We build restocking carts for supermarkets and want to sell them with an arm that takes cans off a shelf and hands them over.
We need a six-axis collaborative arm with a wrist camera and a gripper. The cart and its control box already exist.

1. Volume: 3,000 arms a year. Works cost: 8,000 dollars or less each, with camera and gripper.
2. Reach: 850 mm from the base's vertical axis to the tool face, with the tool level or pointing down.
3. Payload: 5 kg at the tool face, with camera and gripper counted in. Cans are 53 to 66 mm across and weigh up to 0.55 kg.
4. Speed: 180°/s at every joint. The base and the three wrist joints turn 360° either way from their middle position.
5. Repeatability: ±0.2 mm at the tool face, so that one camera calibration lasts.
6. Mass: 25 kg at most, complete, because one fitter lifts it on to the cart.
7. Mounting: the cart's deck has four M8 threads on an 80 mm circle and a clear spot 200 mm across. Our other stands have four M8 threads on a 132 mm circle and two 8 mm dowels 120 mm apart. The arm must fit both.
8. Tool face: ISO 9409-1-50-4-M6, so that customers can fit other tools.
9. Camera: the one we stock, 104 × 52 × 26 mm, with four M3 threads at 85 × 27 mm and USB 3. It must see past the gripper.
10. Supply: 48 V DC and an RS-485 bus from the control box. Average draw, control box included: 250 W at most.
11. Power failure: the arm holds its pose and its load.
12. Shoppers and staff stand beside it. It must be fit for certification to ISO 10218-1.
13. Environment: indoors, with dust, spilt drinks and wet wiping; IP54.
14. Service: a technician can change a joint or its electronics on site with hand tools.

## Design

**What the stretched arm asks of its joints**

The shoulder sets the size of everything. Links of 425 and 392.25 mm put the tool face 900 mm ahead of the base axis when the tool points straight out (425 + 392 + 82), and 912 mm when it points down (425 + 392 + 95). The greatest lever from the shoulder, with the tool at a slant, is 0.943 m, so the payload alone makes 5 × 9.81 × 0.943 = 46 Nm. With the arm's own weight I estimate 113 Nm in the worst pose, still to be tested.

At that lever ±0.2 mm is an angle of 0.012°. A planetary gear with 3 arcminutes of play would move the tool 0.8 mm.

**Six joints from two modules**

| Choice | Taken | Rejected, and why |
|---|---|---|
| Layout | six turning joints | four-axis arm on a lift: cannot tilt the tool |
| Joint sizes | three large, three small | all large: 4.8 kg more motor and gear at the wrist, 39 Nm more at the shoulder, and over 25 kg |
| Gear | strain wave, 101:1 | planetary: 0.8 mm of play at the tool |
| Arm wires | through hollow shafts, with slack for a full turn | slip rings: six more bought units for endless turning that nobody asked for |
| Housings | die-cast | milled: a 4.8 kg block for each large one, mostly turned into chips |

The cost aim settles the last row, and it keeps the joints to two sizes. Two modules used three times each give 9,000 housings of each size a year, which carries the dies.

**Torque, axis by axis**

Large motor: 0.135 Nm/A × 12.8 A × 101 × 0.75 = 131 Nm rated, and 150 Nm peak at 15 A. Small motor: 0.09 × 2.1 × 101 × 0.75 = 14 Nm, and 28 Nm peak at 4.2 A. A quarter is taken as lost in the gear.

The shoulder sets the large motor's length. With an 18 mm stack, rated at 11 A, it would give 112 Nm and miss the shoulder's 113 Nm, so the stack is 21 mm. Six sevenths of the turns, in wire of seven sixths the section, keep the 0.135 Nm/A, and each millimetre of stack heats as before at 11 × 21 / 18 = 12.8 A. The windings still clear the housing's web by 2.5 mm.

| Axis | Holding torque, worst case | Rated / peak, Nm |
|---|---|---|
| Base | none on a level deck; acceleration only | 131 / 150 |
| Shoulder | 113 Nm (estimate) | 131 / 150 |
| Elbow | under 51 Nm: payload and about 5 kg of forearm and wrist, all taken at 0.518 m | 131 / 150 |
| Wrist 1 | 7.5 Nm: 5 kg at 0.125 m, plus the wrist's own weight | 14 / 28 |
| Wrist 2 | about 4 Nm: 5 kg at 0.082 m | 14 / 28 |
| Wrist 3 | 5 Nm with the payload 100 mm off its axis | 14 / 28 |

At 180°/s the motors turn at 3,030 rpm. The large one then generates 0.135 × 317 = 43 V, which leaves 5 V of the supply to drive current.

Crossed rollers inside the bought gear unit carry the link's tilting load, so the motor shaft's two ball bearings carry none of it.

**Holding still without power**

A spring lifts a pin into the path of a four-armed steel star on the motor shaft. A rigid star would send the whole shock through the gear, so it is gripped between two bronze washers and can slip. With friction taken as 0.2, a large joint holds 2 × 0.2 × 350 N × 0.0138 m × 101 = 195 Nm, and a small one about 33 Nm.

A solenoid on the drive board pushes the pin clear. Six 48 ohm coils left on 48 V would burn 288 W, more than the whole allowance, so each gets a short full pulse and then about 1 W.

**Links and couplings**

The upper tube is 86 mm outside and 80 mm inside. Under 5 kg its bending lowers the tool by about 0.15 mm. Both arm tubes are shrunk and bonded on to their end pieces in a jig that holds the joint axes parallel. At 5 MPa the upper bond carries 2π × 40.45² × 21 × 5 = 1,080 Nm.

Large couplings have ten M4 screws on a 100 mm circle, small ones eight M3 on 62 mm. Where a joint's output flange covers the screws, it has keyholes: it passes over the heads, turns 11° or 13°, and is tightened with a thin spanner in a 4 or 3.15 mm gap. A radial screw fixes the angle. A PTFE ring and a rubber ring then close the gap. The upper tube leaves its screw heads in the open, so its flanges take them through plain holes.

**Wires inside, camera cable outside**

A set of four wires runs from board to board through a tube in each joint. The tightest large-joint run has 310 mm free, or 360° / 0.31 m = 1,160°/m of twist; the tool's has 200 mm, or 1,800°/m.

The small wire tube has a 6 mm bore, and a USB-C plug is 8.3 mm wide. The camera's 4 mm cable therefore runs outside, in eight screwed clips, with loops of 400 to 420 mm at the wrists and 540 mm at the base.

**Camera, gripper and foot**

The camera sits 119 mm off the tool axis on two flat plates, so its lower edge clears the gripper's 37.5 mm radius by 55 mm. The bought gripper opens 85 mm. Each pad needs 0.55 × 9.81 / (2 × 0.4) = 6.7 N; 8 Nm shared by two 57 mm links gives 70 N.

The deck's 80 mm bolt circle falls inside the base's 88 mm wire room. A separate 170 × 16 mm mounting plate takes those bolts in counterbores and offers the 132 mm circle above. On other stands it is left off, and the camera cable's last clip, which it carries, goes on a second thread in the base plate's rim.

**Pieces**

| Pieces | Material | Process and what it asks |
|---|---|---|
| Housings, elbow bend | A380 | die-cast; draft, 0.4 mm stock on machined seats |
| Lids | ASA | moulded, 2 mm wall |
| Output flanges | 7075-T6 | turned, keyholes milled |
| Motor shafts; wire tubes | 42CrMo4; C45 | turned, hardened, ground |
| End plates, base and mounting plates, tube ends, tool ring and flange, adapter, encoder hubs | 6061-T6 | turned, then milled or drilled |
| Arm tubes | 6061-T6 | extruded tube, turned |
| Brake star; friction washers; bearing retainers | spring steel; phosphor bronze; DC01 | stamped |
| Brake pin; its guide; its spring | 23MnB4; sintered steel; stainless 304 | headed; pressed and sintered; coiled |
| Tube guides, wire guards | acetal | moulded |
| Cover plates; camera plates | 5052-H32 | stamped; laser-cut |
| Seam rings; gaskets | PTFE and NBR; foam | turned and moulded; die-cut |
| Encoder brackets; finger pads | 6061-T6; NBR | sawn and drilled; die-cut |
| Boards | FR4 | reflowed |

Motors, gears, bearings, seals, encoders, solenoids, camera and gripper are bought.

**Assembly and service**

Each joint is built on the bench: seal and stator, then the shaft with its bearings and end plate, gear, output, brake, board, encoders and cover plate. The arm goes up from the base, joint by joint, with wires fed through as each coupling closes. Then come the lids, and last the camera and gripper. Under a lid the board and brake can be reached. To change a joint, the technician unplugs the wires, cuts their ties, takes their contacts out of the plugs so that they pass the wire tube, slides the seam rings back, and undoes the couplings on both sides.

**Check against the brief**

Not yet in the model that follows: the longer cable loops named under 4 and the friction brakes under 11. Both hold up its release, and so do the safety-rated limits under 12 and in the last paragraph, which have no shape in it.

1. Cost: not costed; before release it must be summed from quotes for 3,000 arms a year and set against the 8,000 dollars. Two repeated modules, castings and the absence of torque sensors serve it.
2. Reach: met, 900 mm level and 912 mm down, near shoulder height.
3. Payload: met by calculation for the motor's continuous holding at full stretch, 131 Nm rated against 113 Nm; to be tested. The 150 Nm peak leaves 37 Nm to speed up the stretched arm. Whether that is enough for the cycle, and whether the gears' own limits for average and peak torque allow these loads, is to be worked out. The 18 Nm between rating and load must cover the estimates in that sum, 0.5 Nm for the longer motor's own weight in the elbow, and the weight that the new brakes under 11 add. All three large joints take this motor, to stay one module. The 5 kg counts at the tool face; centred at the finger pads it would ask about 16 Nm of wrist 1, over its rating. Cans fit and are held.
4. Speed: to be tested under load. Turning range: met by the bare joints, but with the tool turned back towards wrist 1 the camera can strike that housing, so the controller bars those poses. Near the ends the camera cable flexes on about 16 mm, where 40 mm is advised, so its life is to be tested. The loops must first be lengthened until they keep to 40 mm; how far, and whether they then catch on shelves, is to be tried. About 3 m of the 4 m cable already runs above the deck, so its reach to the control box is to be checked too.
5. Repeatability: to be tested.
6. Mass: 21.0 kg by estimate as drawn, which leaves 4.0 kg for what the new brakes add; to be checked once they are chosen.
7. Mounting: met on both circles, 80 and 132 mm, and for the two 8 mm dowels 120 mm apart. The foot and its cable clip, which reaches 92 mm from the axis, stay within the clear spot; the supply cable misses it, as it bends out to about 135 mm. The deck also needs a hole beside the foot for the camera cable. Is the cart's deck free that far out on the supply cable's side, and may it be drilled?
8. Tool face: met, with four M6 threads and a 6 mm dowel hole on a 50 mm circle, a 63 mm spigot and a 31.5 mm recess.
9. Camera: mounting met, by four M3 screws at 85 × 27 mm. Its view is free to about 30° from its axis on the gripper's side; the picture is to be tested.
10. Power: 200 W estimated for the arm without the new brakes' current, which leaves 50 W for that and the control box; to be tested.
11. Power failure: holding the load is to be tested; 195 Nm against 113 Nm by calculation. The gripper's worm gearbox should keep the can gripped; that it cannot be driven back is to be confirmed by its maker. Holding the pose is missed: a star can turn up to 90° before it meets the pin, so the tool may sink 15 mm from the shoulder and 10 mm from elbow and wrist 1, plus any slip. Spring-applied friction brakes, which grip at any angle, must replace pins and stars; their torque, room, weight, current and a release by hand, which the pins have, are to be worked out.
12. ISO 10218-1: to be tested. Contact force is judged from motor current and two encoders a joint. At 180°/s the shoulder alone moves the stretched arm's tool at 3.14 × 0.943 = 3 m/s, and elbow and wrist 1 can add to that. The arm has no safety sensor for people, so a safety-rated limit must always hold it to a speed that contact tests show to be harmless; each can then takes longer. Whether the drive boards and the control box can carry such a limit is to be checked.
13. IP54: to be tested. The camera, its USB-C plug and the gripper have no stated rating, so their makers must give one, or they need covers.
14. Service: met in layout; the wire work is to be tried on site.

Two more trade-offs: the elbow folds only about 160° either way before the wrist meets the shoulder, and no joint has a hard stop, so the controller guards the wires by ending each joint's travel 360° from its middle. A hand could be crushed in that fold, so a safety-rated limit must stop the elbow while there is still room for one; the angle is to be worked out, and costs some reach close to the base. Wrist 1 can close the gripper on the upper arm before the elbow is folded that far, so the contact tests must cover that too. The pads can pinch a finger with 70 N, or 175 N at the gripper's 20 Nm peak, so their force must be limited; how the gripper allows that is to be worked out.

design.py (build123d, millimetres) builds the pieces and their assembly, and ends with product, the parts list, where each made piece names the folder of its shop programs. Its other words: bodies: what moves as one, the first standing still; joins: how the copies of a body hold; joints: a tree, each at 0 in the pose drawn; stops: copies that meet at the end of a range; loops: pins that close a linkage; couples: gears, screws, belts and cables; followers: pushed along until they touch; springs: their two ends; order: each copy with the way it comes from, and how far; show: about six seconds of the product at work; stands: false if it is held, hung or bolted down; mounted: what a wall, door or bench holds; yearly: how many are made in a year; spec: the ratings, loads, sizes and flows of such a product; drives: what moves each axis; tools: tool points with their payload; harnesses: wires and cables with their ends, holds and runs, cut to length; tolerances: datums, sizes and fits that matter, by piece. Part 1 of 4:

FILE: design.py
"""Six-axis collaborative arm, 5 kg payload and 850 mm reach, with wrist camera and two-finger can gripper."""
from collections import defaultdict
from functools import cache
from math import asin, cos, degrees, radians, sin, tan

from build123d import *


# ---------------------------------------------------------------- axes and pose
SHOULDER_HEIGHT, UPPER_ARM, FOREARM = 89.2, 425, 392.25
WRIST_OFFSET, WRIST_STEP, TOOL_LENGTH = 109.15, 94.65, 82.3
SHOULDER_STEP = 136
ELBOW_STEP = SHOULDER_STEP + WRIST_STEP - WRIST_OFFSET
POSE = {"base": -80, "shoulder": -52, "elbow": -112, "wrist 1": -15, "wrist 2": 70, "wrist 3": 0}  # as the controller counts
TRAVEL, SPEED = 360, 180
RATIO = 202 / (202 - 200)  # flexspline held, circular spline turning

# ---------------------------------------------------------------- usual sizes
LEAD_IN, DIAGONALS = 0.4, (45, 135, 225, 315)
RIM_RELIEF = 0.25  # a tube's flange bears on the floor of the port, where its screws are, and its rim stands clear
SUNK_HEAD_D, COUNTERSINK_D = 6.72, 6.9  # ISO 10642 M3
PILOT_PLAY, LIP_PLAY, BOND_GAP, PRESS = 0.02, 0.06, 0.03, 0.02  # on the radius; the first three come off the shaft, the press goes on to it
JOURNAL_OVER, SEAL_TRACK_UNDER = 0.005, 0.04  # m5 journals; the seal's track is h11, so that the front bearing passes without scoring it
TUBE_PRESS, RELIEF_W, RELIEF_DEPTH, SEAL_RAMP = 0.015, 1.1, 0.2, 15
STOCK, CORE_DRAFT, RIB_DRAFT, BOSS_WALL, CAST_FILLET = 0.4, 1.3, 1.2, 1.5, 1
PITCH = {2: 0.4, 2.5: 0.45, 3: 0.5, 4: 0.7, 5: 0.8, 6: 1, 8: 1.25}
CLEARANCE = {2: 2.4, 2.5: 2.9, 3: 3.4, 4: 4.5, 5: 5.5, 6: 6.6, 8: 9}
CAP_HEAD = {2: (3.8, 1.5), 2.5: (4.5, 2), 3: (5.5, 2.5), 4: (7, 3), 5: (8.5, 4), 6: (10, 5), 8: (13, 6)}  # ISO 4762: head, key


# ---------------------------------------------------------------- the two joint sizes
# A joint's z runs along its axis from the output to the lid; its x runs out through the side port.
class Large:
    name = "Large"
    r, port, step = 58, 67, SHOULDER_STEP  # barrel, end of the side port, distance to the next joint's centre
    crotch, seam, rim = 1.5, 60, 34  # blend at the crotch, edge of the seam rings, middle of the lid seat
    crown, crown_x, lid_edge, bead, bead_proud = 68, 25, 11, 4, 2.8
    gasket = (58.7, 55.2)  # radii of its edges: it lies just inside the lid's skirt, with 2.5 or more of its width on the seat
    lip, lip_r, spanner_gap = 6, 55.5, 4
    screw, coupling_r, coupling_at, coupling_length, twist = 4, 50, (30, 60, 90, 120, 150), 14, 11
    post_r, posts, tall_posts, ribs, lobe = 50, DIAGONALS, (45, 315), (35, 145, 215, 325), (67, 90, 112, 130)
    bore_r, port_bore_r, shoulder, web, sleeve, plate_r = 54.8, 54.7, -34, -27.5, 8, 54
    gear_size, gear_r, gear_length, gear_screws, gear_screw_r, gear_screw_length = 25, 55, 24, 12, 51, 30
    hat_r, hat_t, flex_r, race_r, ring_r, ring_t, ring_screw_r, ring_screw_length, sunk = 44.5, 3, 31.5, 44, 42.5, 9.5, 38.5, 20, 4.2
    hat_seal, ring_seal, cord, gland_w = 92, 68, 1.5, 2  # O-rings under the two splines
    bearing, bearing_r, bearing_w, journal_r, seal_r, seal_w, hub_r = 6805, 18.5, 7, 12.5, 16, 4, 21
    stator_r, rotor_r, stack, end_turns, rotor_seat_r = 42.5, 24.5, (-20, 1), 5, 14
    cam_top, cam_seat_r, hub_seat_r, tube_r, tube_wall, tube_end_r, tube_seal_r = -50, 11, 10, 7, 1.5, 6.5, 10
    waves, wave_strip, wave_w, snap_groove_r = 4, 0.5, 2, 12.1  # 70 N of bearing preload; snap ring WR 25
    pin_r, star_hub_r, brake_seat_r, disc_r, magnet_r, wire_way_r = 32, 16, 11, 25, 9.5, 4.5
    clip_groove_r, clip_t, clip_back, clip_lug = 10.5, 1.2, 2.8, 4.2  # DIN 471
    cones, cone_d, cone_bore, cone_t, cone_rise = 3, 34.6, 22.4, 0.5, 0.7  # nested disc springs, 350 N on two faces: the brake holds 195 Nm at the joint
    flat_x = 46  # the edge of board and end plate that the wires pass
    plugs = {"J1": (40, 1), "J2": (40, -14), "J3": (40, 15.5), "J4": (40, -24), "J5": (31.5, -17), "J9": (31, -7)}
    head_plug, sensor_plug = (3, -41), (-35, 16.5)
    arch, centre_tails, port_tails, motor_lead, head_lead, sensor_lead = 45, (53, 52), (56, 50), 80, 35, 21  # height and free lengths of the wires under the lid
    coil_r, coil_x, coiled_run = (22, 14), (56, 51), 310  # the spiral of wire in the side port, from its outer to its inner end
    motor, power_wire, motor_wire, motor_amps = "85x31, 48 V, 0.135 Nm/A, 12.8 A, 15 A peak", "AWG18 PTFE flex", "AWG16 PTFE", 12.8
    rated, peak = 131, 150  # at 12.8 A and 15 A, both with a quarter lost in the gear
    grams = {"wave generator": 215, "flexspline": 105, "circular spline": 175, "roller outer ring": 500, "roller inner ring": 400, "stator": 640, "rotor": 205}


class Small:
    name = "Small"
    r, port, step = 37.5, 45, WRIST_STEP
    crotch, seam, rim = 3.5, 42, 24
    crown, crown_x, lid_edge, bead, bead_proud = 56, 0, 9, 3.5, 2.2
    gasket = (37.8, 34.6)
    lip, lip_r, spanner_gap = 5.5, 35.5, 3.15
    screw, coupling_r, coupling_at, coupling_length, twist = 3, 31, (42, 74, 106, 138), 12, 13
    post_r, posts, tall_posts, ribs, lobe = 30, (60, 180, 300), (), DIAGONALS, (82, 112)
    bore_r, port_bore_r, shoulder, web, sleeve, plate_r = 34.9, 34.5, -24, -18.5, 4.5, 34
    gear_size, gear_r, gear_length, gear_screws, gear_screw_r, gear_screw_length = 14, 35, 15, 8, 32, 20
    hat_r, hat_t, flex_r, race_r, ring_r, ring_t, ring_screw_r, ring_screw_length, sunk = 27.2, 2.5, 17.8, 27, 25, 6, 22, 16, 3.2
    hat_seal, ring_seal, cord, gland_w = 57, 37, 1, 1.5
    bearing, bearing_r, bearing_w, journal_r, seal_r, seal_w, hub_r = 6802, 12, 5, 7.5, 10.5, 3, 14.5
    stator_r, rotor_r, stack, end_turns, rotor_seat_r = 25, 14, (-14.5, -0.5), 3, 8.5
    cam_top, cam_seat_r, hub_seat_r, tube_r, tube_wall, tube_end_r, tube_seal_r = -35, 6.5, 5.5, 4, 1, 3.75, 6
    waves, wave_strip, wave_w, snap_groove_r = 3, 0.3, 1.5, 7.2  # 20 N of bearing preload; snap ring WR 15
    pin_r, star_hub_r, brake_seat_r, disc_r, magnet_r, wire_way_r = 22, 11, 6, 15, 5.25, 2.5
    clip_groove_r, clip_t, clip_back, clip_lug = 5.75, 1, 1.8, 3.3  # DIN 471
    cones, cone_d, cone_bore, cone_t, cone_rise = 2, 21.8, 12.3, 0.35, 0.4  # nested disc springs, 95 N on two faces: the brake holds 33 Nm at the joint
    flat_x = 27
    plugs = {"J1": (20.5, 4), "J2": (20.5, -5), "J3": (20.5, 15), "J4": (20.5, -13), "J5": (20.5, -20)}
    head_plug, sensor_plug = (7.5, -26), (-25.5, 12)
    arch, centre_tails, port_tails, motor_lead, head_lead, sensor_lead = 40, (30, 40), (44, 36), 72, 34, 14
    coil_r, coil_x, coiled_run = (15, 11), (35, 31), 230
    motor, power_wire, motor_wire, motor_amps = "50x20, 48 V, 0.09 Nm/A, 2.1 A, 4.2 A peak", "AWG20 PTFE flex", "AWG22 PTFE", 2.1
    rated, peak = 14, 28  # at 2.1 A and 4.2 A, both with a quarter lost in the gear
    grams = {"wave generator": 50, "flexspline": 30, "circular spline": 45, "roller outer ring": 150, "roller inner ring": 130, "stator": 185, "rotor": 42}


LID_TILT, LID_WALL, LID_DRAFT, LID_DOME, LID_PROUD, RECESS_D = 22, 2, 1.5, 300, 0.3, 7
LID_PANELS = ((151, 17, 38, 0.6), (180, 4, 46, 0.9))  # the raised field and the rib on a small lid's back: angle, width, top, relief
LID_GAP, LID_SKIRT = 0.8, 1
GASKET_T, GASKET_FITTED = 3, 2  # closed-cell foam behind the lid's skirt
NECK_DEPTH, SLIDE_LAP, SPOT_FACE_D, RING_GROOVE, LOCK_WASHER_T = 1.3, 1, 6.5, 0.4, 0.45
RADIAL_THREAD, GREASE_D, GLAND_DEPTH = 7, 3, 0.75  # an O-ring's groove is so many cords deep
RING_STRETCH, RING_SQUEEZE, BUSH_SQUEEZE = 0.5, 0.6, 0.25  # rubber is drawn as moulded, into what it presses
SLEEVE_WALL, WEB_LEFT, PLATE_THICK, SPIGOT = 3, 3, 5, 1.5
FLUTE_R, FLUTE_AT, FLUTE_HALF_AXES, FLUTE_DRAFT = 52.8, (57, -57), (2.5, 7.5), 0.7
LEAD_AT, BRAKE_AT, SENSOR_AT, HEAD_AT = 22, 120, 155, 240

# Brake, board and encoders stand alike in both sizes; heights count from the top of the end plate.
BEARING_TOP, HUB_ROOF, HUB_RIM, RING_LAP, SNAP_T, SNAP_W = 2.3, 2, 5, 1.5, 1.2, 1.75  # the motor shaft's locating bearing
RETAINER_T, RETAINER_RIM, RETAINER_NIP, RETAINER_SCREW, RETAINER_AT = 1.5, 6.25, 0.1, 2.5, (60, 180, 300)
SPRING_FITTED, SPRING_FREE, SPRING_D, SPRING_WIRE, BRAKE_STROKE = 3.7, 9.2, 5.6, 0.4, 2.5
PIN_D, PIN_COLLAR_D, PIN_COLLAR_TOP, PIN_FOOT, PIN_TOP = 4, 9, 5.7, -5.8, 12.8
PIN_FOOT_D, PIN_SHOULDER_D, PIN_OVERRUN, PIN_PLAY = 3, 4.5, 0.3, 0.05
GUIDE_R, GUIDE_ROOM_R, GUIDE_FRONT, GUIDE_ROOF, GUIDE_H = 7.3, 5, -2, 9, 12.3
GUIDE_EAR_R, GUIDE_EAR_H, GUIDE_EAR_X, GUIDE_PITCH, GUIDE_HOLE = 3.2, 3.5, 0.5, 21, 3.2
BRAKE_SHOULDER, FRICTION_T, FRICTION_PLAY, SUPPORT_T, CLIP_GRIP, WASHER_T = 5.3, 1.2, 0.05, 1.2, 0.25, 0.5
STAR_T, STAR_ARMS, STAR_ROOT_W, STAR_TIP_W, STAR_GAP, STAR_HUB_ARC = 1.5, 4, 5.5, 2.6, 0.8, 40
CONE_PRESSED, WAVE_PRESSED, WAVE_LEFT = 0.75, 0.6, 0.3  # share of a disc spring's rise; mm of a wave washer, and what is left until it lies flat
STAR_Z = BRAKE_SHOULDER + FRICTION_T
CONE_Z = STAR_Z + STAR_T + FRICTION_T
STANDOFFS = {"Board standoff": 15, "Cover standoff": 12, "Lid standoff": 6, "Tall lid standoff": 12}
BOARD_Z, BOARD_T, COVER_T = STANDOFFS["Board standoff"], 1.6, 1.5
BOARD_TOP = BOARD_Z + BOARD_T
COVER_Z = BOARD_TOP + STANDOFFS["Cover standoff"]
COVER_TOP = COVER_Z + COVER_T
HUB_Z, SHIM_T, DISC_Z, SHAFT_END, MAGNET_Z, MAGNET_TOP = 17.3, 0.2, 22.4, 23.6, 24.4, 27.1
SET_SCREW_Z, HUB_WALL = (HUB_Z + DISC_Z) / 2, 3
SOLENOID_W, SOLENOID_L, SOLENOID_H, PLUNGER_D, ROD_D = 12, 16, 11, 6, 3
SOLENOID_PITCH, SOLENOID_SCREWS, SOLENOID_PINS = 7.2, (126, 306), (54, 234)
BRACKET_H, BRACKET_W, BRACKET_T, HEAD_OUT, HEAD_PITCH, HEAD_EAR, HEAD_H, HEAD_HOLE = 18.6, 28, 5, 8.2, 20.8, 7, 8.5, 2.7
SENSOR_OUT, SENSOR_SCREWS, SENSOR_H = 8.5, (-5.2, -0.5), 4  # from the magnet ring's rim
TIE_HOLE, KNOB_HOLE = 7, 7
BRIDGE_W, BRIDGE_BAR, BRIDGE_SLOT, BRIDGE_SLOT_H = 3, 1.5, 1.4, 3  # a closed eye for a 2.5 x 1 cable tie
CUP_WALL, CUP_UNDER, CUP_TOP, CUP_SCREW_AT, CUP_BOSS_D, CUP_BOSS_H = 1.25, 1, 3, 75, 4.4, 5
GUARD_W, GUARD_H, GUARD_T, GUARD_LUG_X, GUARD_LUG_Y, GUARD_LUG_W = 38, 14, 1.8, -5.2, 14, 6.5
TIE_Y, TIE_Z, TIE_SLOT_PITCH, TIE_SLOT_W, TIE_SLOT_H, SHUT_OFF = -7, 5.5, 4.8, 1.8, 7, 3.5

for j in (Large, Small):
    j.out = j.step - j.port  # to the end of the neighbour's port
    j.end = j.spanner_gap - j.out  # the housing's open end
    j.ring_face = 2 - j.out
    j.flange_face = -j.out - j.lip
    j.front = j.web - j.bearing_w  # the front bearing floats in an H7 seat, on its wave washer
    j.wave_gap = j.wave_strip + WAVE_LEFT
    j.front_floor = j.front - j.wave_gap
    j.support_z = CONE_Z + j.cones * j.cone_t + (1 - CONE_PRESSED) * j.cone_rise
    j.clip_z = j.support_z + SUPPORT_T
    j.track_r = j.journal_r - SEAL_TRACK_UNDER
    j.sensor_r = j.magnet_r + SENSOR_OUT
    j.seal = j.front_floor - j.seal_w - 0.5
    j.hub_end = j.seal - 2
    j.top = j.sleeve + PLATE_THICK
    j.rear = j.top + BEARING_TOP - j.bearing_w  # seat of the rear bearing on the shaft
    j.room_r = j.plate_r + 0.7
    j.shaft_start = j.ring_face + 4.5
    j.plate_screw_length = 2 * j.screw + 4
    j.cam_flat = j.cam_seat_r - 0.7
    j.cup_r = j.tube_end_r + CUP_WALL
    j.coupling = [side * a for side in (1, -1) for a in j.coupling_at]
    j.gear_at = [(k + 0.5) * 360 / j.gear_screws for k in range(j.gear_screws)]
    j.pockets = [a for a in range(0, 360, 360 // j.gear_screws) if a not in (60, 300)]  # the flutes take those places
    j.coupling_depth = j.coupling_length - WASHER_T - j.lip + 1.6 * PITCH[j.screw]
    j.grease_r = j.ring_seal / 2 - GREASE_D

# ---------------------------------------------------------------- links
MOUNT_D, MOUNT_T = 170, 16
DECK_BOLT_R, DECK_BORE_D, DECK_BORE_DEPTH = 40, 15, 9
BASE_D, BASE_RIM, BASE_CONE, BASE_PAD, BASE_POCKET_R, BASE_FLARE = 149, 13.5, 17, 8, 7.8, 35
BASE_H = SHOULDER_HEIGHT - Large.out
BASE_BOLT_R, BASE_BOLT_D = 66, 8.5  # four M8 on a 132 circle
BASE_DOWEL_R, BASE_DOWEL_AT, BASE_DOWEL_D, BASE_DOWEL_DEPTH = 60, (90, 270), 8, 8.5
BASE_ROOM_R, BASE_FLOOR = 44, 1.5
EARTH_R, EARTH_AT, EARTH_Z, EARTH_POCKET_W, LUG_T = 47.5, 135, 8.7, 9, 0.8
CABLE_Z, CABLE_D, BUSH_D = 7.3, 7.5, 10
BUSH_LENGTH, BUSH_LIP, BUSH_BAY, CRADLE_D = 20.5, 0.75, 4.5, 7.6
SADDLE_R, SADDLE_Z, SADDLE_PITCH, SADDLE_W, SADDLE_T, SADDLE_BITE, SADDLE_BAY_R = 46.5, 8.7, 16, 6, 1.5, 1.3, 4.5
TUBE_D, TUBE_FLANGE_T, TUBE_BLEND, TUBE_FOOT = 86, 3, 3, 6.5
TUBE_BORE, TUBE_SEAT, SEAT_LENGTH, SHRINK_LAND, SHRINK, GLUE_LINE = 80, 81, 30, 8, 0.04, 0.05
TUBE_LENGTH = UPPER_ARM - 2 * (Large.port + TUBE_FOOT)
FORE_D, BEND_X, BEND_SWELL, COLLAR_T, COLLAR_STEP, COLLAR_FOOT = 75, 60, 0.015, 3, 2, 2
FORE_BORE, FORE_SEAT, BEND_BORE = 69, 70, 64
BEND_TOP = ELBOW_STEP - Large.out
COLLAR_TOP = COLLAR_FOOT + Small.spanner_gap + COLLAR_STEP + COLLAR_T
FORE_LENGTH = FOREARM - Small.port - COLLAR_TOP - BEND_X
BEND_ROOM = ((-29, 26, 48, 10), (-23, 5, 49, 21), (-14, -14, 50, 31), (0, -32.5, 51, 40.5), (15, -44.5, 52, 47.5), (31, -51.5, 53.2, 52), (48, -54.5, 54.5, 54.5))  # z, back, front, half width
BEND_CHEEKS = ((-13, 10, 56, 28), (0, -2, 62, 36), (15, -8, 66, 39.5), (31, -11, 68, 41.5), (47, -13, 70, 43))
TOOL_SPIGOT_D, TOOL_SPIGOT_H, TOOL_RECESS_D, TOOL_PCD, TOOL_DOWEL_D, TOOL_THREAD = 63, 6.5, 31.5, 50, 6, 8  # ISO 9409-1-50-4-M6
TOOL_H, TOOL_SEAM, SOCKET_Z, TOOL_COUNTERSINK = TOOL_LENGTH - Small.out, 8.5, -17.5, 6.8
CAP_D, CAP_T, CAP_HOLE = 12, 1.2, 8
TOOL_RING_H, TOOL_PILOT_R, TOOL_ROOM_R, TOOL_LEDGE, TOOL_WELL_R, TOOL_WELL = 12, 34.5, 26, 21, 19.5, 23.5
TOOL_SCREW_R, TOOL_SCREW_AT, TOOL_SCREW_SEAT = 30, (22, 158, 202, 338), 8.7
TOOL_BOARD_SCREW_R, TOOL_BOARD_AT, TOOL_BOARD_FLAT, TOOL_PLUG_X = 22.3, (90, 180, 270), 21, 9
TOOL_TIE, TOOL_TIE_PITCH, TOOL_TIE_SLOT = (-15.5, 5), 4.6, (1.5, 4)

# ---------------------------------------------------------------- camera and gripper
CAMERA_W, CAMERA_H, CAMERA_D, CAMERA_X = 104, 52, 26, 119
CAMERA_CORNER, CAMERA_SCREW_PITCH = 3, (27, 85)
USB_SHELL = (8.3, 2.5, 6.2)  # USB Type-C
POST_W, POST_T, POST_ROOT_R = 34, 5, 10
HOLDER_T, TONGUE_T, TONGUE_END, TONGUE_STEP, FLARE_FOOT, FLARE_R = 4, 3, 59, 78, 87, 8
POST_EYE_R, POST_BORE = TOOL_SPIGOT_D / 2 + 2, TOOL_RECESS_D  # 31.5 H7 and a 6 H7 dowel hole, as ISO 9409-1
POST_TOP, POST_SCREW_PITCH = CAMERA_X - CAMERA_H / 2, 18
PLUG_D, PLUG_NUT_D, PLUG_H, PLUG_L = 9, 10.5, 16, 18  # angled M8 plug, IEC 61076-2-104
ADAPTER_FLANGE, ADAPTER_NECK_D, ADAPTER_DISC_D, ADAPTER_DISC_T, ADAPTER_H = 8.5, 36, 76, 7, 57
ADAPTER_BORE, ADAPTER_PILOT, GRIPPER_PILOT = 26, 9, 3
ADAPTER_PILOT_R = TOOL_RECESS_D / 2 - 0.05  # 31.5 d8, so that pilot and dowel both go in
DRIVER_HOLE = 11  # through the disc, to the four flange screws
GRIPPER_SCREW_R, GRIPPER_SCREW_AT, GRIPPER_SCREW_SEAT, GRIPPER_DOWEL_AT = 30, (20, 160, 200, 340), 13.5, 90
GRIPPER_D, PALM_T, PALM_W, PALM_Z, PALM_TOP, SLOT_Z = 75, 36, 82, 46, 68, 42
INNER_PIVOT, OUTER_PIVOT, LINK, LINK_W, KNUCKLE_W, OPEN_ANGLE = (12.7, 61), (32, 53), 57, 26, 14, 42
STROKE, FINGER_TIP, PAD_T, PAD_W, PAD_L = 85, 150, 2, 22, 36
CLOSING = OPEN_ANGLE - degrees(asin(sin(radians(OPEN_ANGLE)) - STROKE / 2 / LINK))

# ---------------------------------------------------------------- the camera's cable
CAMERA_CABLE_D = 4
STRAP_AT, STRAP_W, STRAP_T = 35, 12, 1.5
STRAP_COUNT, STRAP_PITCH, STRAP_TWIST = 3, 110, 60  # they lead the cable along the forearm and over its top
STRAP_BOSS_D, STRAP_BOSS_H = 10, 6.5
CLIP_W, CLIP_T, CLIP_REACH, CLIP_EYE_R, CLIP_THREAD = 8, 1.2, 8, 3.5, 5.5  # a rubber-lined P-clip under an M3 screw
CLIP_SQUEEZE = 0.2  # of its lining on the cable's radius
HOUSING_CLIP_Z, FLANK_CLIP_X, TOOL_CLIP_Z, TOOL_CLIP_AT, MOUNT_CLIP_AT = -8.5, 20, -20.5, 240, 100
PLUG_LOOP, FOREARM_RUNS, CART_RUN = 235, (130, 145), 16  # free lengths
WRIST_LOOPS, BASE_LOOP = (400, 400, 420), 540  # each is one wrap round its joint and the bends at two clips, for a full turn each way
DROP = 700  # from the forearm to the base housing, past elbow and shoulder

UP, DOWN = (Align.CENTER, Align.CENTER, Align.MIN), (Align.CENTER, Align.CENTER, Align.MAX)
CUT = Mode.SUBTRACT


# ---------------------------------------------------------------- features
def slope(angle):
    return tan(radians(angle))


def polar(r, angle, z=0):
    return (r * cos(radians(angle)), r * sin(radians(angle)), z)


def around(r, angles, z=0):
    return [Rot(0, 0, a) * Pos(r, 0, z) for a in angles]


def corners(angle, *points):
    """Corners of a flat outline, each with its radius, turned about the middle."""
    c, s, _ = polar(1, angle)
    return [(u * c - v * s, u * s + v * c, radius) for u, v, radius in points]


def outline(points, corner=chamfer, plane=Plane.XZ):
    """A closed sketch; a point's third number is the size of its chamfer or fillet."""
    with BuildSketch(plane) as section:
        Polygon(*[p[:2] for p in points], align=None)
        for u, v, size, kind, *_ in ((*p, corner) for p in points if len(p) > 2):
            kind(section.vertices().sort_by_distance((u, v, 0))[0], size)
    return section.sketch


def turned(points, corner=chamfer):
    with BuildPart() as body:
        revolve(outline(points, corner), Axis.Z)
    return body.part


def band(inner, outer, low, high):
    return [(inner, low), (outer, low), (outer, high), (inner, high)]


def holes(places, d, depth):
    """Holes in the piece being built, down each place's z."""
    with Locations(*places):
        Cylinder(d / 2, depth, align=DOWN, mode=CUT)


def flipped(places):
    return [place * Rot(180, 0, 0) for place in places]


def radial(r, z, angle=0):
    """A place on a round face, with z pointing outward."""
    return Rot(0, 0, angle) * Pos(r, 0, z) * Rot(0, 90, 0)


def port_frame(j):
    """The end of a housing's side port: z out of it, x toward the radial screw."""
    return Plane((j.port, 0, 0), x_dir=(0, 0, 1), z_dir=(1, 0, 0)).location


def lid_seat(j, above=0):
    return Plane(Pos(0, 0, j.rim + above / cos(radians(LID_TILT))) * Rot(0, -LID_TILT, 0))


def radial_seat(j):
    return radial(j.r - 0.3, -j.lip / 2)


def gland(j, bore, face):
    """The groove for an O-ring of that bore, sunk into a face that looks up."""
    outer = bore / 2 + j.cord
    return band(outer - j.gland_w, outer, face - GLAND_DEPTH * j.cord, face)


def socket_profile(j):
    """The counterbore that takes an output flange, from its mouth inward."""
    return [(j.lip_r, 0, LEAD_IN), (j.lip_r, -j.lip)]


def coupling_holes(j, frame, depth=None):
    """Threads for the coupling screws, and the radial screw's hole and spot face."""
    holes([frame * p for p in around(j.coupling_r, j.coupling, -j.lip)], j.screw, depth or j.coupling_depth)
    holes([frame * radial_seat(j)], CLEARANCE[3], j.r - j.lip_r)
    holes([frame * radial_seat(j) * Rot(180, 0, 0)], SPOT_FACE_D, 20)


def machine_port(j, frame):
    add(frame * turned([(0, -j.lip), (0, 3), (j.r + 1, 3), (j.r + 1, 0), *socket_profile(j)]), mode=CUT)
    coupling_holes(j, frame)


def keyholes(j, z, depth):
    """Slots whose wide ends pass a coupling screw's head and washer."""
    with BuildSketch(Plane.XY.offset(z)) as slots:
        for a in j.coupling:
            SlotArc(Edge.make_circle(j.coupling_r, start_angle=a, end_angle=a + j.twist), CLEARANCE[j.screw])
        with Locations(*around(j.coupling_r, [a + j.twist for a in j.coupling])):
            Circle(j.screw + 0.5)
    extrude(slots.sketch, amount=depth, dir=(0, 0, -1), mode=CUT)


def port_ribs(j, depth):
    """Ribs that carry the coupling threads, in the port's frame."""
    with BuildPart() as rib:
        for z, grow in ((1 - j.lip, 0), (-depth, (depth - j.lip) * slope(RIB_DRAFT))):
            with BuildSketch(Plane.XY.offset(z)):
                with Locations((j.coupling_r + 5, 0)):
                    SlotCenterToCenter(10, j.screw + 2 * (BOSS_WALL + grow))
        loft()
    return [Rot(0, 0, a) * rib.part for a in j.coupling]


def socket_core(j):
    """What a slide forms of the port's counterbore."""
    return turned([(0, STOCK - j.lip), (j.lip_r - STOCK - 0.3, STOCK - j.lip), (j.lip_r - STOCK + 0.1, 1), (0, 1)])


# ---------------------------------------------------------------- housing
@cache
def housing_skin(j):
    """Two equal barrels in a swept T, with stock on its three ends."""
    corner = j.r + j.crotch
    with BuildPart() as skin:
        with BuildSketch(Plane.XY.offset(-corner)):
            Circle(j.r)
            Rectangle(j.r, 2 * j.r, align=(Align.MAX, Align.CENTER), mode=Mode.INTERSECT)
        extrude(amount=2 * corner)
        with BuildSketch(Plane.XZ):
            Rectangle(corner, 2 * corner, align=(Align.MIN, Align.CENTER))
            with Locations((corner, corner), (corner, -corner)):
                Circle(corner, mode=CUT)
        extrude(amount=j.r, both=True)
        for side in (1, -1):
            with BuildSketch(Plane.XY.offset(side * corner)):
                Circle(j.r)
                Rectangle(j.r, 2 * j.r, align=(Align.MIN, Align.CENTER), mode=Mode.INTERSECT)
            revolve(axis=Axis((corner, 0, side * corner), (0, -side, 0)), revolution_arc=90)
        with BuildSketch(Plane.YZ.offset(corner)):
            Circle(j.r)
        extrude(amount=j.port + STOCK - corner)
        with BuildSketch(Plane.XY.offset(-corner)):
            Circle(j.r)
        extrude(amount=corner + j.end - STOCK)
        split(bisect_by=lid_seat(j, STOCK), keep=Keep.BOTTOM)
    return skin.part


def barrel_room(j):
    """The inside of the barrel, from the web up and out through the lid seat."""
    return [(j.bore_r + (z - j.rim) * slope(CORE_DRAFT), z) for z in (j.web, j.crown)]


def flank_flutes(j):
    """Shallow flutes in a large barrel, where the swept flanks would be too thick to cast. They leave the lid seat over 3 wide."""
    with BuildPart() as flute:
        for z in (j.shoulder + 2, j.crown):
            with BuildSketch(Plane.XY.offset(z)):
                Ellipse(*[half + (z - j.web) * slope(FLUTE_DRAFT) for half in FLUTE_HALF_AXES])
        loft()
    return [place * flute.part for place in around(FLUTE_R, FLUTE_AT if j is Large else ())]


@cache
def lid_core(j):
    """The hollow under the lid: seal and bearing seats, motor sleeve, and the wire room round it."""
    lean, (floor, mouth) = (j.sleeve - j.web) * slope(2), barrel_room(j)
    steps = [(j.journal_r + 1, j.hub_end, j.seal + STOCK), (j.seal_r, j.seal + STOCK, j.front_floor + STOCK), (j.bearing_r, j.front_floor + STOCK, j.web)]
    seats = [p for r, low, high in steps for p in ((r - STOCK - 0.2, low), (r - STOCK + 0.15, high))]
    sleeve = [(j.stator_r - 2.5, j.web, CAST_FILLET), (j.stator_r - 2, j.stack[0] + STOCK), (j.stator_r - 1, j.stack[0] + STOCK), (j.stator_r - 0.25, j.sleeve + STOCK),
              (j.stator_r + SLEEVE_WALL - 0.5, j.sleeve + STOCK), (j.stator_r + SLEEVE_WALL - 0.5 + lean, j.web, CAST_FILLET)]
    with BuildPart() as core:
        revolve(outline([(0, j.hub_end), *seats, *sleeve, floor, mouth, (0, j.crown)], fillet), Axis.Z)
        rib = [(-j.screw - lean, j.web - 1), (j.screw + lean, j.web - 1), (j.screw, j.sleeve + STOCK), (-j.screw, j.sleeve + STOCK)]
        for place in around(j.stator_r + 1, j.ribs):
            extrude(outline(rib, plane=Plane(place * Plane.YZ.location)), amount=j.r - j.stator_r, dir=place.x_axis.direction, mode=CUT)
        notch = [(-3.5, j.stack[1] - 1), (3.5, j.stack[1] - 1), (4, j.sleeve + 1), (-4, j.sleeve + 1)]  # for the motor leads
        for place in around(j.stator_r - 3, [LEAD_AT]):
            extrude(outline(notch, plane=Plane(place * Plane.YZ.location)), amount=7, dir=place.x_axis.direction)
        for flute in flank_flutes(j):
            add(flute)
        with Locations(*around(j.post_r, j.ribs, j.sleeve + 1)):  # cored for thread-forming screws
            Cone(0.425 * j.screw, 0.47 * j.screw, 2.25 * j.screw + 1, align=DOWN)
    return core.part


@cache
def gear_core(j):
    """The hollow for the gear, with the pins that core its screw holes."""
    bore, tap_r = j.gear_r - 0.25, (j.screw - PITCH[j.screw]) / 2
    with BuildPart() as core:
        revolve(outline([(0, j.end - 1), (bore, j.end - 1), (bore - (j.shoulder - j.end) * slope(1.7), j.shoulder - STOCK), (j.hat_r, j.shoulder - STOCK), (j.hat_r - 0.5, j.shoulder + 1),
                         (j.hub_r, j.shoulder + 1, CAST_FILLET), (j.hub_r - 0.4, j.hub_end, CAST_FILLET), (0, j.hub_end)], fillet), Axis.Z)
        with Locations(*around(j.gear_screw_r, j.gear_at, j.web)):
            Cone(tap_r + 0.08, tap_r - 0.05, j.web - j.shoulder + STOCK, align=DOWN)
        inner, outer = j.hat_seal / 2 + j.cord + 0.7, j.gear_r - 1.5  # outside the O-ring's land
        middle, width = (inner + outer) / 2, outer - inner
        for place in around(middle, j.pockets, j.shoulder - STOCK):  # pockets that even out the web
            for rise, lean in ((0, 0), (j.web - j.shoulder + STOCK - WEB_LEFT, 0.8)):
                with BuildSketch(Plane(place).offset(rise)):
                    SlotCenterToCenter(2.5 * j.screw, width - lean, rotation=90)
            loft()
        if j is Large:  # the ribs are cored from below
            with Locations(*around(middle, j.ribs, j.web - WEB_LEFT)):
                Cone(1.9, 1.5, 11, align=UP)
    return core.part


@cache
def port_core(j):
    """The ribbed hollow of the side port, which opens into the wire room."""
    depth = j.port - 2
    with BuildPart() as core:
        with Locations(port_frame(j) * Pos(0, 0, 0.5 - j.lip)):
            Cone(j.port_bore_r - (depth - j.lip) * slope(RIB_DRAFT), j.port_bore_r, depth - j.lip, align=DOWN)
        add([port_frame(j) * rib for rib in port_ribs(j, depth)], mode=CUT)
        add(port_frame(j) * socket_core(j))
        revolve(outline([(0, j.end), (j.r - 0.2, j.end), (j.r - 0.2, j.shoulder + 0.6), (j.gear_r, j.shoulder + 3.2), (j.gear_r, j.web - 1), *barrel_room(j), (0, j.crown)]), Axis.Z, mode=CUT)
        for flute in flank_flutes(j):
            add(flute, mode=CUT)
    return core.part.solids().sort_by(SortBy.VOLUME)[-1]


def motor_seats(j):
    """The machined bores under the lid, from the web outward."""
    return [(j.journal_r + 1, j.hub_end - 1), (j.journal_r + 1, j.seal), (j.seal_r, j.seal), (j.seal_r, j.front_floor, 0.3), (j.bearing_r, j.front_floor), (j.bearing_r, j.web - 0.3), (j.bearing_r + 1, j.web + 0.7),
            (j.bearing_r + 1, j.stack[0]), (j.stator_r, j.stack[0]), (j.stator_r, j.sleeve, LEAD_IN), (j.room_r, j.sleeve), (j.room_r, j.crown)]


def housing_clip_seats(j):
    """Blind threads for the camera cable's clips, in a rib of the large housing and in both flanks of the small one; all housings of a size are drilled alike"""
    if j is Large:
        return [radial(j.r, HOUSING_CLIP_Z, j.ribs[1])]
    return [Pos(FLANK_CLIP_X, side * j.r, HOUSING_CLIP_Z) * Rot(-side * 90, 0, 0) for side in (1, -1)]


@cache
def make_housing(j):
    with BuildPart() as housing:
        add(housing_skin(j))
        for core in (lid_core(j), gear_core(j), port_core(j)):
            add(core, mode=CUT)
        split(bisect_by=lid_seat(j), keep=Keep.BOTTOM)
        revolve(outline([(0, j.hub_end - 1), *motor_seats(j), (0, j.crown)]), Axis.Z, mode=CUT)
        neck = j.r - NECK_DEPTH  # gear seat, and the neck for the seam rings
        revolve(outline([(j.hat_r - 2, j.shoulder), (j.gear_r, j.shoulder), (j.gear_r, j.end, 0.3), (neck, j.end, 0.3), (neck, -j.seam), (j.r + 1, -j.seam), (j.r + 1, j.end - 2), (j.hat_r - 2, j.end - 2)]), Axis.Z, mode=CUT)
        machine_port(j, port_frame(j))
        holes(around(j.gear_screw_r, j.gear_at, j.web), j.screw, j.web - j.shoulder)
        holes(housing_clip_seats(j), 3, CLIP_THREAD)
    return housing.part


# ---------------------------------------------------------------- lid and seals
@cache
def lid_form(j, inset):
    """The lid's crowned body with its screw recesses, or with an inset the room in it."""
    foot, height = j.r + LID_PROUD - inset, j.crown + 5
    with BuildPart() as form:
        Cone(foot, foot - height * slope(LID_DRAFT), height, align=UP)
        with Locations((j.crown_x, 0, j.crown - LID_DOME)):
            Sphere(LID_DOME - inset, mode=Mode.INTERSECT)
        fillet(form.faces().filter_by(GeomType.SPHERE).edges().filter_by(lambda e: e.length > 2 * j.r), j.lid_edge - inset)
        for place in (seat * Pos(6, 0, -inset) for seat in lid_screws(j)):
            for rise in (0, 20):
                with BuildSketch(Plane(place).offset(rise)):
                    SlotCenterToCenter(12, RECESS_D + 1.6 * inset + 2 * rise * slope(3))
            loft(mode=CUT)
    return form.part


def lid_panel(j, width, top, relief):
    """A raised field with drafted sides, on the lid's back."""
    foot = j.r + LID_PROUD + relief
    with BuildPart() as panel:
        revolve(outline([(foot - 3, 1), (foot, 1), (foot - top * slope(LID_DRAFT), top), (foot - 3.5, top + 1.5)]), Axis.Z)
        with BuildSketch(Plane.YZ):
            Trapezoid(width + top * slope(1), j.crown, 89, align=(Align.CENTER, Align.MIN))
        extrude(amount=-2 * j.r, mode=Mode.INTERSECT)
    return panel.part


@cache
def lid_outside(j):
    with BuildPart() as bead:
        Cone(j.r + j.bead_proud, j.r + j.bead_proud - j.crown * slope(1), j.crown, align=UP)
        split(bisect_by=lid_seat(j, LID_GAP + j.bead), keep=Keep.BOTTOM)
        fillet(bead.faces().filter_by(GeomType.PLANE).sort_by(Axis.Z)[-1].edges(), 1)
    with BuildPart() as outside:
        add(lid_form(j, 0))
        for angle, width, top, relief in LID_PANELS if j is Small else ():
            add(Rot(0, 0, angle - 180) * lid_panel(j, width, top, relief))
        add(bead.part)
    return outside.part


def lid_standoff(j, angle):
    return "Tall lid standoff" if angle in j.tall_posts else "Lid standoff"


def lid_screws(j):
    return [around(j.post_r, [a], j.top + COVER_TOP + STANDOFFS[lid_standoff(j, a)] + LID_WALL)[0] for a in j.posts]


def gasket_rebate(j):
    foot = j.r + j.bead_proud - LID_SKIRT
    with BuildPart() as rebate:
        Cone(foot, foot - j.crown * slope(1), j.crown, align=UP)
        split(bisect_by=lid_seat(j, GASKET_FITTED), keep=Keep.BOTTOM)
    return rebate.part


@cache
def make_lid(j):
    with BuildPart() as lid:
        add(lid_outside(j))
        add(lid_form(j, LID_WALL), mode=CUT)
        add(gasket_rebate(j), mode=CUT)
        split(bisect_by=lid_seat(j, LID_GAP), keep=Keep.TOP)
        holes(lid_screws(j), CLEARANCE[3], LID_WALL)
    return lid.part


def gasket_edges(j):
    """Half axes of the gasket's outer and inner edge."""
    return [(r / cos(radians(LID_TILT)), r) for r in j.gasket]


def make_gasket(j):
    outer, inner = gasket_edges(j)
    with BuildPart() as gasket:
        with BuildSketch():
            Ellipse(*outer)
            Ellipse(*inner, mode=CUT)
        extrude(amount=GASKET_T)
    return gasket.part


def slide_ring_profile(j):
    """The flat ring presses it on to the neighbour's greased face; its chamfer clears the radial screw's head."""
    bore, outer, face, back = j.r - NECK_DEPTH + 0.15, j.r + 0.3, 0.03 - j.out, j.end + SLIDE_LAP
    return [(bore, face), (outer, face, 0.8), (outer, back), (bore, back)]


def make_slide_ring(j):
    return turned(slide_ring_profile(j))


def rubber_band(j, low, high):
    """Two beads with a groove between them."""
    bore, outer, middle = j.r - NECK_DEPTH - RING_STRETCH, j.r + 0.2, (low + high) / 2
    groove = [(outer, middle - 0.6), (outer - RING_GROOVE, middle, 0.5), (outer, middle + 0.6)]
    return turned([(bore, low), (outer, low, 0.5), *groove, (outer, high, 0.5), (bore, high)], fillet)


def make_flat_ring(j):
    return rubber_band(j, j.end + SLIDE_LAP - RING_SQUEEZE, -j.seam)


def make_forearm_ring():
    return rubber_band(Small, COLLAR_FOOT - RING_SQUEEZE / 2, COLLAR_TOP - COLLAR_T + RING_SQUEEZE / 2)


def make_o_ring(bore, cord):
    with BuildPart() as ring:
        Torus((bore + cord) / 2, cord / 2)
    return ring.part


# ---------------------------------------------------------------- drive train
def output_flange_profile(j):
    rim = j.ring_face + 2
    return [(j.tube_end_r, j.flange_face, 1), (j.lip_r - LIP_PLAY, j.flange_face, LEAD_IN), (j.lip_r - LIP_PLAY, -j.out, 0.3), (j.ring_r + 1.8, -j.out), (j.ring_r + 1.8, rim, 0.3),
            (j.ring_r, rim, LEAD_IN), (j.ring_r, j.ring_face), (j.tube_end_r, j.ring_face)]


def grease_depth(j):
    return j.ring_face + j.out + j.lip / 2 + 1


def make_output_flange(j):
    with BuildPart() as flange:
        revolve(outline(output_flange_profile(j)), Axis.Z)
        keyholes(j, -j.out, j.lip)
        holes(around(j.ring_screw_r, j.gear_at, j.ring_face), CLEARANCE[j.screw], j.ring_face - j.flange_face)
        holes(flipped(around(j.ring_screw_r, j.gear_at, j.flange_face)), 2 * j.screw, j.sunk)
        revolve(outline(gland(j, j.ring_seal, j.ring_face)), Axis.Z, mode=CUT)
        mouth = radial(j.lip_r, -j.out - j.lip / 2)  # grease way, from the radial screw and under the O-ring to the teeth
        holes([Pos(j.grease_r, 0, j.ring_face)], GREASE_D, grease_depth(j))
        holes([mouth], 2.5, j.lip_r - j.grease_r)
        holes([mouth], 3, RADIAL_THREAD)
    return flange.part


def seal_ramp(j, stock=0):
    """The ground cone, its edges polished, that opens the seal's lip as the tube goes in."""
    end, top = j.tube_end_r - BOND_GAP, j.top + MAGNET_Z
    return [(j.tube_r + stock, top - (j.tube_r - end) / slope(SEAL_RAMP)), (end + stock, top)]


def wire_tube_profile(j, stock=0):
    """A press seat, the seal's track and its lead-in, and at the far end one diameter for the magnet ring and the guide."""
    root, track, end = (r + stock for r in (j.tube_end_r + TUBE_PRESS, j.tube_r, j.tube_end_r - BOND_GAP))
    bore, start, stop = j.tube_r - j.tube_wall, j.flange_face + 1, j.top + COVER_TOP
    return [(bore, start, 0.3), (root, start, 0.2 + stock), (root, j.ring_face), (track, j.ring_face), *seal_ramp(j, stock), (end, stop, 0.2 + stock), (bore, stop, 0.3)]


def make_wire_tube(j):
    return turned(wire_tube_profile(j))


def make_tube_bush(j):
    """Keeps the wires off the edge of the tube's mouth."""
    bore, start, rim = j.tube_r - j.tube_wall, j.flange_face + 1, j.tube_end_r - 0.05
    return turned([(bore - 0.4, start - 0.9, 0.8), (rim, start - 0.9), (rim, start), (bore - BOND_GAP, start), (bore - BOND_GAP, start + 4, 0.3), (bore - 0.4, start + 4)], fillet)

def motor_shaft_profile(j, stock=0):
    bore, cam, journal, collar, rotor = j.tube_r + 0.5, j.cam_seat_r + PRESS, j.journal_r + JOURNAL_OVER + stock, j.journal_r + 2.3, j.rotor_seat_r - BOND_GAP
    track, brake, hub = j.track_r + stock, j.brake_seat_r - PILOT_PLAY, j.hub_seat_r - PILOT_PLAY
    return [(bore, j.shaft_start, 0.3), (cam, j.shaft_start, LEAD_IN), (cam, j.cam_top), (track, j.cam_top, LEAD_IN + stock), (track, j.front - 0.5), (journal, j.front), (journal, j.web), (rotor, j.web),
            (rotor, j.web + 1), (collar, j.web + 1), (collar, j.stack[0]), (rotor, j.stack[0]), (rotor, j.rear, 0.3), (journal, j.rear), (journal, j.top + BRAKE_SHOULDER, 0.3 + stock), (brake, j.top + BRAKE_SHOULDER),
            (brake, j.top + HUB_Z - SHIM_T), (hub, j.top + HUB_Z - SHIM_T), (hub, j.top + SHAFT_END, 0.3), (bore, j.top + SHAFT_END, 0.3)]


def clip_groove(j):
    return band(j.clip_groove_r, j.brake_seat_r, j.top + j.clip_z - 0.1, j.top + j.clip_z + j.clip_t)  # DIN 471


def snap_groove(j):
    return band(j.snap_groove_r, j.journal_r + 1, j.top + BEARING_TOP - 0.1, j.top + BEARING_TOP + SNAP_T)  # snap ring WR


def journal_reliefs(j):
    return [band(j.journal_r - RELIEF_DEPTH, j.journal_r + 1, z, z + RELIEF_W) for z in (j.web - RELIEF_W, j.rear)]


def make_motor_shaft(j):
    with BuildPart() as shaft:
        revolve(outline(motor_shaft_profile(j)), Axis.Z)
        for groove in (clip_groove(j), snap_groove(j), *journal_reliefs(j)):
            revolve(outline(groove), Axis.Z, mode=CUT)
        with Locations(*around(j.hub_seat_r + 2, (0, 180), j.top + BRAKE_SHOULDER)):  # the flats that drive the friction washers
            Box(4, 2 * j.brake_seat_r, HUB_Z - BRAKE_SHOULDER, align=UP, mode=CUT)
        with Locations((j.cam_flat + 2, 0, j.cam_top)):  # the flat that drives the wave generator
            Box(4, 2 * j.cam_seat_r, j.cam_top - j.shaft_start, align=DOWN, mode=CUT)
    return shaft.part


def end_plate_profile(j):
    """Pilot, the retainer's recess and the H7 bearing seat are all open to the motor's side."""
    under, floor, roof = j.sleeve - SPIGOT, j.rear + RETAINER_NIP, j.top + BEARING_TOP
    recess, hub, bore = j.bearing_r + RETAINER_RIM + 0.25, j.bearing_r + HUB_RIM, j.bearing_r - RING_LAP
    return [(recess, under, LEAD_IN), (j.stator_r - PILOT_PLAY, under, LEAD_IN), (j.stator_r - PILOT_PLAY, j.sleeve), (j.plate_r, j.sleeve, 0.3), (j.plate_r, j.top, 0.3),
            (hub, j.top), (hub, roof + HUB_ROOF, 0.5), (bore, roof + HUB_ROOF, 0.3), (bore, roof), (j.bearing_r, roof), (j.bearing_r, floor, LEAD_IN), (recess, floor)]


def retainer_screws(j, z):
    return around(j.bearing_r + HUB_RIM / 2, RETAINER_AT, z)


def make_bearing_retainer(j):
    """Clamps the rear bearing's outer ring to the end plate, so that it takes the wave generator's thrust both ways."""
    with BuildPart() as retainer:
        revolve(outline(band(j.bearing_r - RING_LAP, j.bearing_r + RETAINER_RIM, 0, RETAINER_T)), Axis.Z)
        holes(retainer_screws(j, RETAINER_T), CLEARANCE[RETAINER_SCREW], RETAINER_T)
    return retainer.part


def make_snap_ring(j):
    """Backs up the press fit of the rear bearing's inner ring; drawn at its free size."""
    with BuildPart() as ring:
        with BuildSketch():
            Circle(j.snap_groove_r - CLIP_GRIP + SNAP_W)
            Circle(j.snap_groove_r - CLIP_GRIP, mode=CUT)
            Rectangle(2 * j.snap_groove_r, 2.5, align=(Align.MIN, Align.CENTER), mode=CUT)
        extrude(amount=SNAP_T)
    return ring.part


def guide_screws(z):
    return [Pos(GUIDE_EAR_X, side * GUIDE_PITCH / 2, z) for side in (1, -1)]


def wire_guard_screws(z):
    return [Pos(GUARD_LUG_X, side * GUARD_LUG_Y, z) for side in (1, -1)]


def end_plate_threads(j, z):
    """Threads that come out on or near the pilot, by size: read head; brake guide and wire guard."""
    return {2.5: head_screws(j, z), 3: [solenoid_frame(j) * place for place in guide_screws(z)] + [Pos(j.flat_x, 0) * place for place in wire_guard_screws(z)]}


def make_end_plate(j):
    with BuildPart() as plate:
        revolve(outline(end_plate_profile(j)), Axis.Z)
        split(bisect_by=Plane.YZ.offset(j.flat_x), keep=Keep.BOTTOM)
        through = PLATE_THICK + SPIGOT
        holes(around(j.post_r, j.ribs, j.top), CLEARANCE[j.screw], through)
        holes(around(j.post_r, j.posts, j.top), 3, through)
        holes(around(j.pin_r, [BRAKE_AT], j.top), PIN_FOOT_D, through)
        holes(flipped(retainer_screws(j, j.rear)), RETAINER_SCREW, j.bearing_w + HUB_ROOF)
        for d, spots in end_plate_threads(j, j.sleeve).items():
            holes(flipped(spots), d, PLATE_THICK)
            holes(spots, CLEARANCE[d], SPIGOT)
    return plate.part


def make_wave_generator(j):
    low, high, outer = j.ring_face + 1, j.ring_face + j.ring_t + 1, j.flex_r - 0.6
    with BuildPart() as cam:
        revolve(outline([(j.tube_seal_r, low, 0.3), (outer * 0.78, low), (outer * 0.78, low + 1), (outer - 1.2, low + 1), (outer - 1.2, low), (outer, low), (outer, high), (outer - 1.2, high), (outer - 1.2, high - 1),
                         (outer * 0.78, high - 1), (outer * 0.78, high), (j.cam_seat_r + 3.5, high), (j.cam_seat_r + 3.5, j.cam_top), (0, j.cam_top), (0, low + 3), (j.tube_seal_r, low + 3)]), Axis.Z)
        with BuildSketch(Plane.XY.offset(j.cam_top)):
            Circle(j.cam_seat_r)
            with Locations((j.cam_flat + 2, 0)):
                Rectangle(4, 2 * j.cam_seat_r, mode=CUT)
        extrude(amount=low + 3 - j.cam_top, mode=CUT)
    return cam.part


def make_flexspline(j):
    outer, low, skin = j.gear_r - PILOT_PLAY, j.shoulder - j.hat_t, j.shoulder - 0.8
    with BuildPart() as hat:
        revolve(outline([(j.flex_r - 0.5, j.ring_face + 1), (j.flex_r, j.ring_face + 1), (j.flex_r, skin - 0.5), (j.hat_r, skin - 0.5), (j.hat_r, low), (outer, low), (outer, j.shoulder, LEAD_IN),
                         (j.hat_r, j.shoulder), (j.hat_r, skin), (j.flex_r - 0.5, skin)]), Axis.Z)
        revolve(outline(gland(j, j.hat_seal, j.shoulder)), Axis.Z, mode=CUT)
        holes(around(j.gear_screw_r, j.gear_at, j.shoulder), CLEARANCE[j.screw], j.hat_t)
    return hat.part


def make_circular_spline(j):
    with BuildPart() as ring:
        revolve(outline([(j.flex_r + 0.1, j.ring_face), (j.ring_r - PILOT_PLAY, j.ring_face, LEAD_IN), (j.ring_r - PILOT_PLAY, j.ring_face + j.ring_t), (j.flex_r + 0.1, j.ring_face + j.ring_t)]), Axis.Z)
        holes(around(j.ring_screw_r, j.gear_at, j.ring_face + j.ring_t), CLEARANCE[j.screw], j.ring_t)
    return ring.part


def raceway(j, r):
    middle, depth = j.shoulder - (j.gear_length + j.hat_t) / 2, j.screw - 1
    return [(r, middle - depth), (r + depth, middle), (r, middle + depth)]


def make_roller_outer_ring(j):
    low, high = j.shoulder - j.gear_length, j.shoulder - j.hat_t
    with BuildPart() as ring:
        revolve(outline([(j.gear_r - PILOT_PLAY, high), (j.gear_r - PILOT_PLAY, low), (j.race_r + 0.1, low), *raceway(j, j.race_r + 0.1), (j.race_r + 0.1, high)]), Axis.Z)
        holes(around(j.gear_screw_r, j.gear_at, high), CLEARANCE[j.screw], high - low)
    return ring.part


def make_roller_inner_ring(j):
    low, high = j.ring_face + j.ring_t, j.shoulder - j.hat_t - 1
    with BuildPart() as ring:
        revolve(outline([(j.flex_r + 1.2, high), (j.flex_r + 1.2, low), (j.race_r, low), *raceway(j, j.race_r), (j.race_r, high)]), Axis.Z)
        holes(flipped(around(j.ring_screw_r, j.gear_at, low)), j.screw, 9.5)
    return ring.part


def make_stator(j):
    (low, high), bore, outer, coil = j.stack, j.rotor_r + 0.5, j.stator_r - BOND_GAP, j.stator_r - 3
    return turned([(bore, low), (bore + 1, low), (bore + 1, low - j.end_turns, 1.5), (coil, low - j.end_turns, 1.5), (coil, low), (outer, low), (outer, high), (coil, high),
                   (coil, high + j.end_turns, 0.5), (bore + 1, high + j.end_turns, 1.5), (bore + 1, high), (bore, high)], fillet)


def make_rotor(j):
    with BuildPart() as rotor:
        revolve(outline([(j.rotor_seat_r, j.stack[0], 0.3), *band(j.rotor_seat_r, j.rotor_r, *j.stack)[1:]]), Axis.Z)
        with Locations(*around(j.rotor_r, range(0, 360, 36), j.stack[0])):  # gaps between the ten magnets
            Box(4, 1.2, j.stack[1] - j.stack[0], align=UP, mode=CUT)
    return rotor.part


def ball_track(j, r):
    return [(r, 0.3 * j.bearing_w), (r - 0.7, 0.4 * j.bearing_w), (r - 0.7, 0.6 * j.bearing_w), (r, 0.7 * j.bearing_w)]


def make_bearing_inner(j):
    land = j.journal_r + 0.32 * (j.bearing_r - j.journal_r)
    return turned([(j.journal_r, 0, 0.3), (land, 0), *ball_track(j, land), (land, j.bearing_w), (j.journal_r, j.bearing_w, 0.3)])


def make_bearing_outer(j):
    land = j.journal_r + 0.36 * (j.bearing_r - j.journal_r)
    return turned([(land, 0), (j.bearing_r, 0, 0.3), (j.bearing_r, j.bearing_w, 0.3), (land, j.bearing_w), *ball_track(j, land)[::-1]])


def make_lip_seal(shaft_r, seat_r, width):
    return turned([(shaft_r + 0.6, width), (seat_r + 0.04, width), (seat_r + 0.04, 0, 0.2), (seat_r - 0.7, 0), (seat_r - 0.7, width - 1), (shaft_r + 1, width - 1), (shaft_r + 0.6, 0.3), (shaft_r, 0.3), (shaft_r, 0.8)])


def make_bearing_spring(j):
    """A wave washer, drawn at its free height."""
    inner, outer, swing = j.bearing_r - j.wave_w, j.bearing_r - 0.1, (WAVE_LEFT + WAVE_PRESSED) / 2
    with BuildPart() as spring:
        for wave in range(j.waves):
            for phase in range(0, 361, 45):
                with BuildSketch(Plane.XZ.rotated((0, 0, (360 * wave + phase) / j.waves))):
                    with Locations(((inner + outer) / 2, j.wave_gap / 2 + swing * cos(radians(phase)))):
                        Rectangle(outer - inner, j.wave_strip)
            loft()
    return spring.part


# ---------------------------------------------------------------- brake
def brake_wheel_outline(j):
    """The star's corners, each with its radius. It is light, and its tapered arms spring when they strike the pin."""
    tip, root, half_arc = j.pin_r - PIN_D / 2 - STAR_GAP, STAR_ROOT_W / 2, STAR_HUB_ARC / 2
    c, s, _ = polar(1, 180 / STAR_ARMS - half_arc)
    foot, (x, y, _) = (j.star_hub_r - root * s) / c, polar(j.star_hub_r / cos(radians(half_arc)), 180 / STAR_ARMS)
    arm = (foot, -root, 2.5), (tip, -STAR_TIP_W / 2, 1), (tip, STAR_TIP_W / 2, 1), (foot, root, 2.5), (x, y, j.star_hub_r)
    return [corner for k in range(STAR_ARMS) for corner in corners(BRAKE_AT + (k + 0.5) * 360 / STAR_ARMS, *arm)]


def make_brake_wheel(j):
    with BuildPart() as wheel:
        extrude(outline(brake_wheel_outline(j), fillet, Plane.XY), amount=STAR_T)
        holes([Pos(0, 0, STAR_T)], 2 * j.brake_seat_r + 0.2, STAR_T)
    return wheel.part


def make_clutch_spring(j):
    """A disc spring, drawn at its free height."""
    inner, outer = j.cone_bore / 2, j.cone_d / 2
    return turned([(inner, j.cone_rise), (outer, 0), (outer, j.cone_t), (inner, j.cone_rise + j.cone_t)])


def friction_washer_bore(j):
    with BuildSketch() as bore:
        Circle(j.brake_seat_r + FRICTION_PLAY)
        Rectangle(2 * (j.hub_seat_r + FRICTION_PLAY), j.cone_d, mode=Mode.INTERSECT)
    return bore.sketch


def make_friction_washer(j):
    """Its two flats turn it with the shaft, so that only the star slips."""
    with BuildPart() as washer:
        Cylinder(round(j.cone_d) / 2, FRICTION_T, align=UP)
        extrude(friction_washer_bore(j), amount=FRICTION_T, dir=(0, 0, 1), mode=CUT)
    return washer.part


def brake_pin_profile():
    """The shoulder inside the spring lands on the end plate just after the plunger has stopped, with the foot still within the plate."""
    foot, shoulder, collar, stem = PIN_FOOT_D / 2 - PIN_PLAY, PIN_SHOULDER_D / 2, PIN_COLLAR_D / 2, PIN_D / 2 - PIN_PLAY
    return [(0, PIN_FOOT), (foot, PIN_FOOT, 0.3), (foot, PIN_OVERRUN), (shoulder, PIN_OVERRUN), (shoulder, SPRING_FITTED), (collar, SPRING_FITTED, 0.3), (collar, PIN_COLLAR_TOP, 0.3),
            (stem, PIN_COLLAR_TOP), (stem, PIN_TOP, LEAD_IN), (0, PIN_TOP)]


def make_brake_pin():
    return turned(brake_pin_profile())


def guide_sketches():
    """The brake guide's three levels in plan: roof, wall and foot."""
    behind = Pos(GUIDE_FRONT, 0)
    with BuildSketch() as wall:
        Circle(GUIDE_R)
        with Locations(behind):
            Rectangle(GUIDE_PITCH, GUIDE_PITCH, align=(Align.MIN, Align.CENTER), mode=Mode.INTERSECT)
        shell = wall.sketch
        with Locations((-GUIDE_R / 2, 0)):
            SlotCenterToCenter(GUIDE_R, 2 * GUIDE_ROOM_R, mode=CUT)
    with BuildSketch() as roof:
        add(shell)
        Circle(PIN_D / 2 + 1.6)
    with BuildSketch() as foot:
        with Locations(behind):
            Rectangle(GUIDE_EAR_X + GUIDE_EAR_R - GUIDE_FRONT, GUIDE_PITCH, align=(Align.MIN, Align.CENTER))
        with Locations(*guide_screws(0)):
            Circle(GUIDE_EAR_R)
        add(shell, mode=CUT)
    return roof.sketch, wall.sketch, foot.sketch


def make_brake_guide():
    """Carries the pin above the star, as the end plate does below it."""
    roof, wall, foot = guide_sketches()
    with BuildPart() as guide:
        extrude(wall, amount=GUIDE_ROOF, dir=(0, 0, 1))
        extrude(foot, amount=GUIDE_EAR_H, dir=(0, 0, 1))
        extrude(Pos(0, 0, GUIDE_ROOF) * roof, amount=GUIDE_H - GUIDE_ROOF, dir=(0, 0, 1))
        holes([Pos(0, 0, GUIDE_H)], PIN_D, GUIDE_H)
        holes(guide_screws(GUIDE_EAR_H), GUIDE_HOLE, GUIDE_EAR_H)
    return guide.part
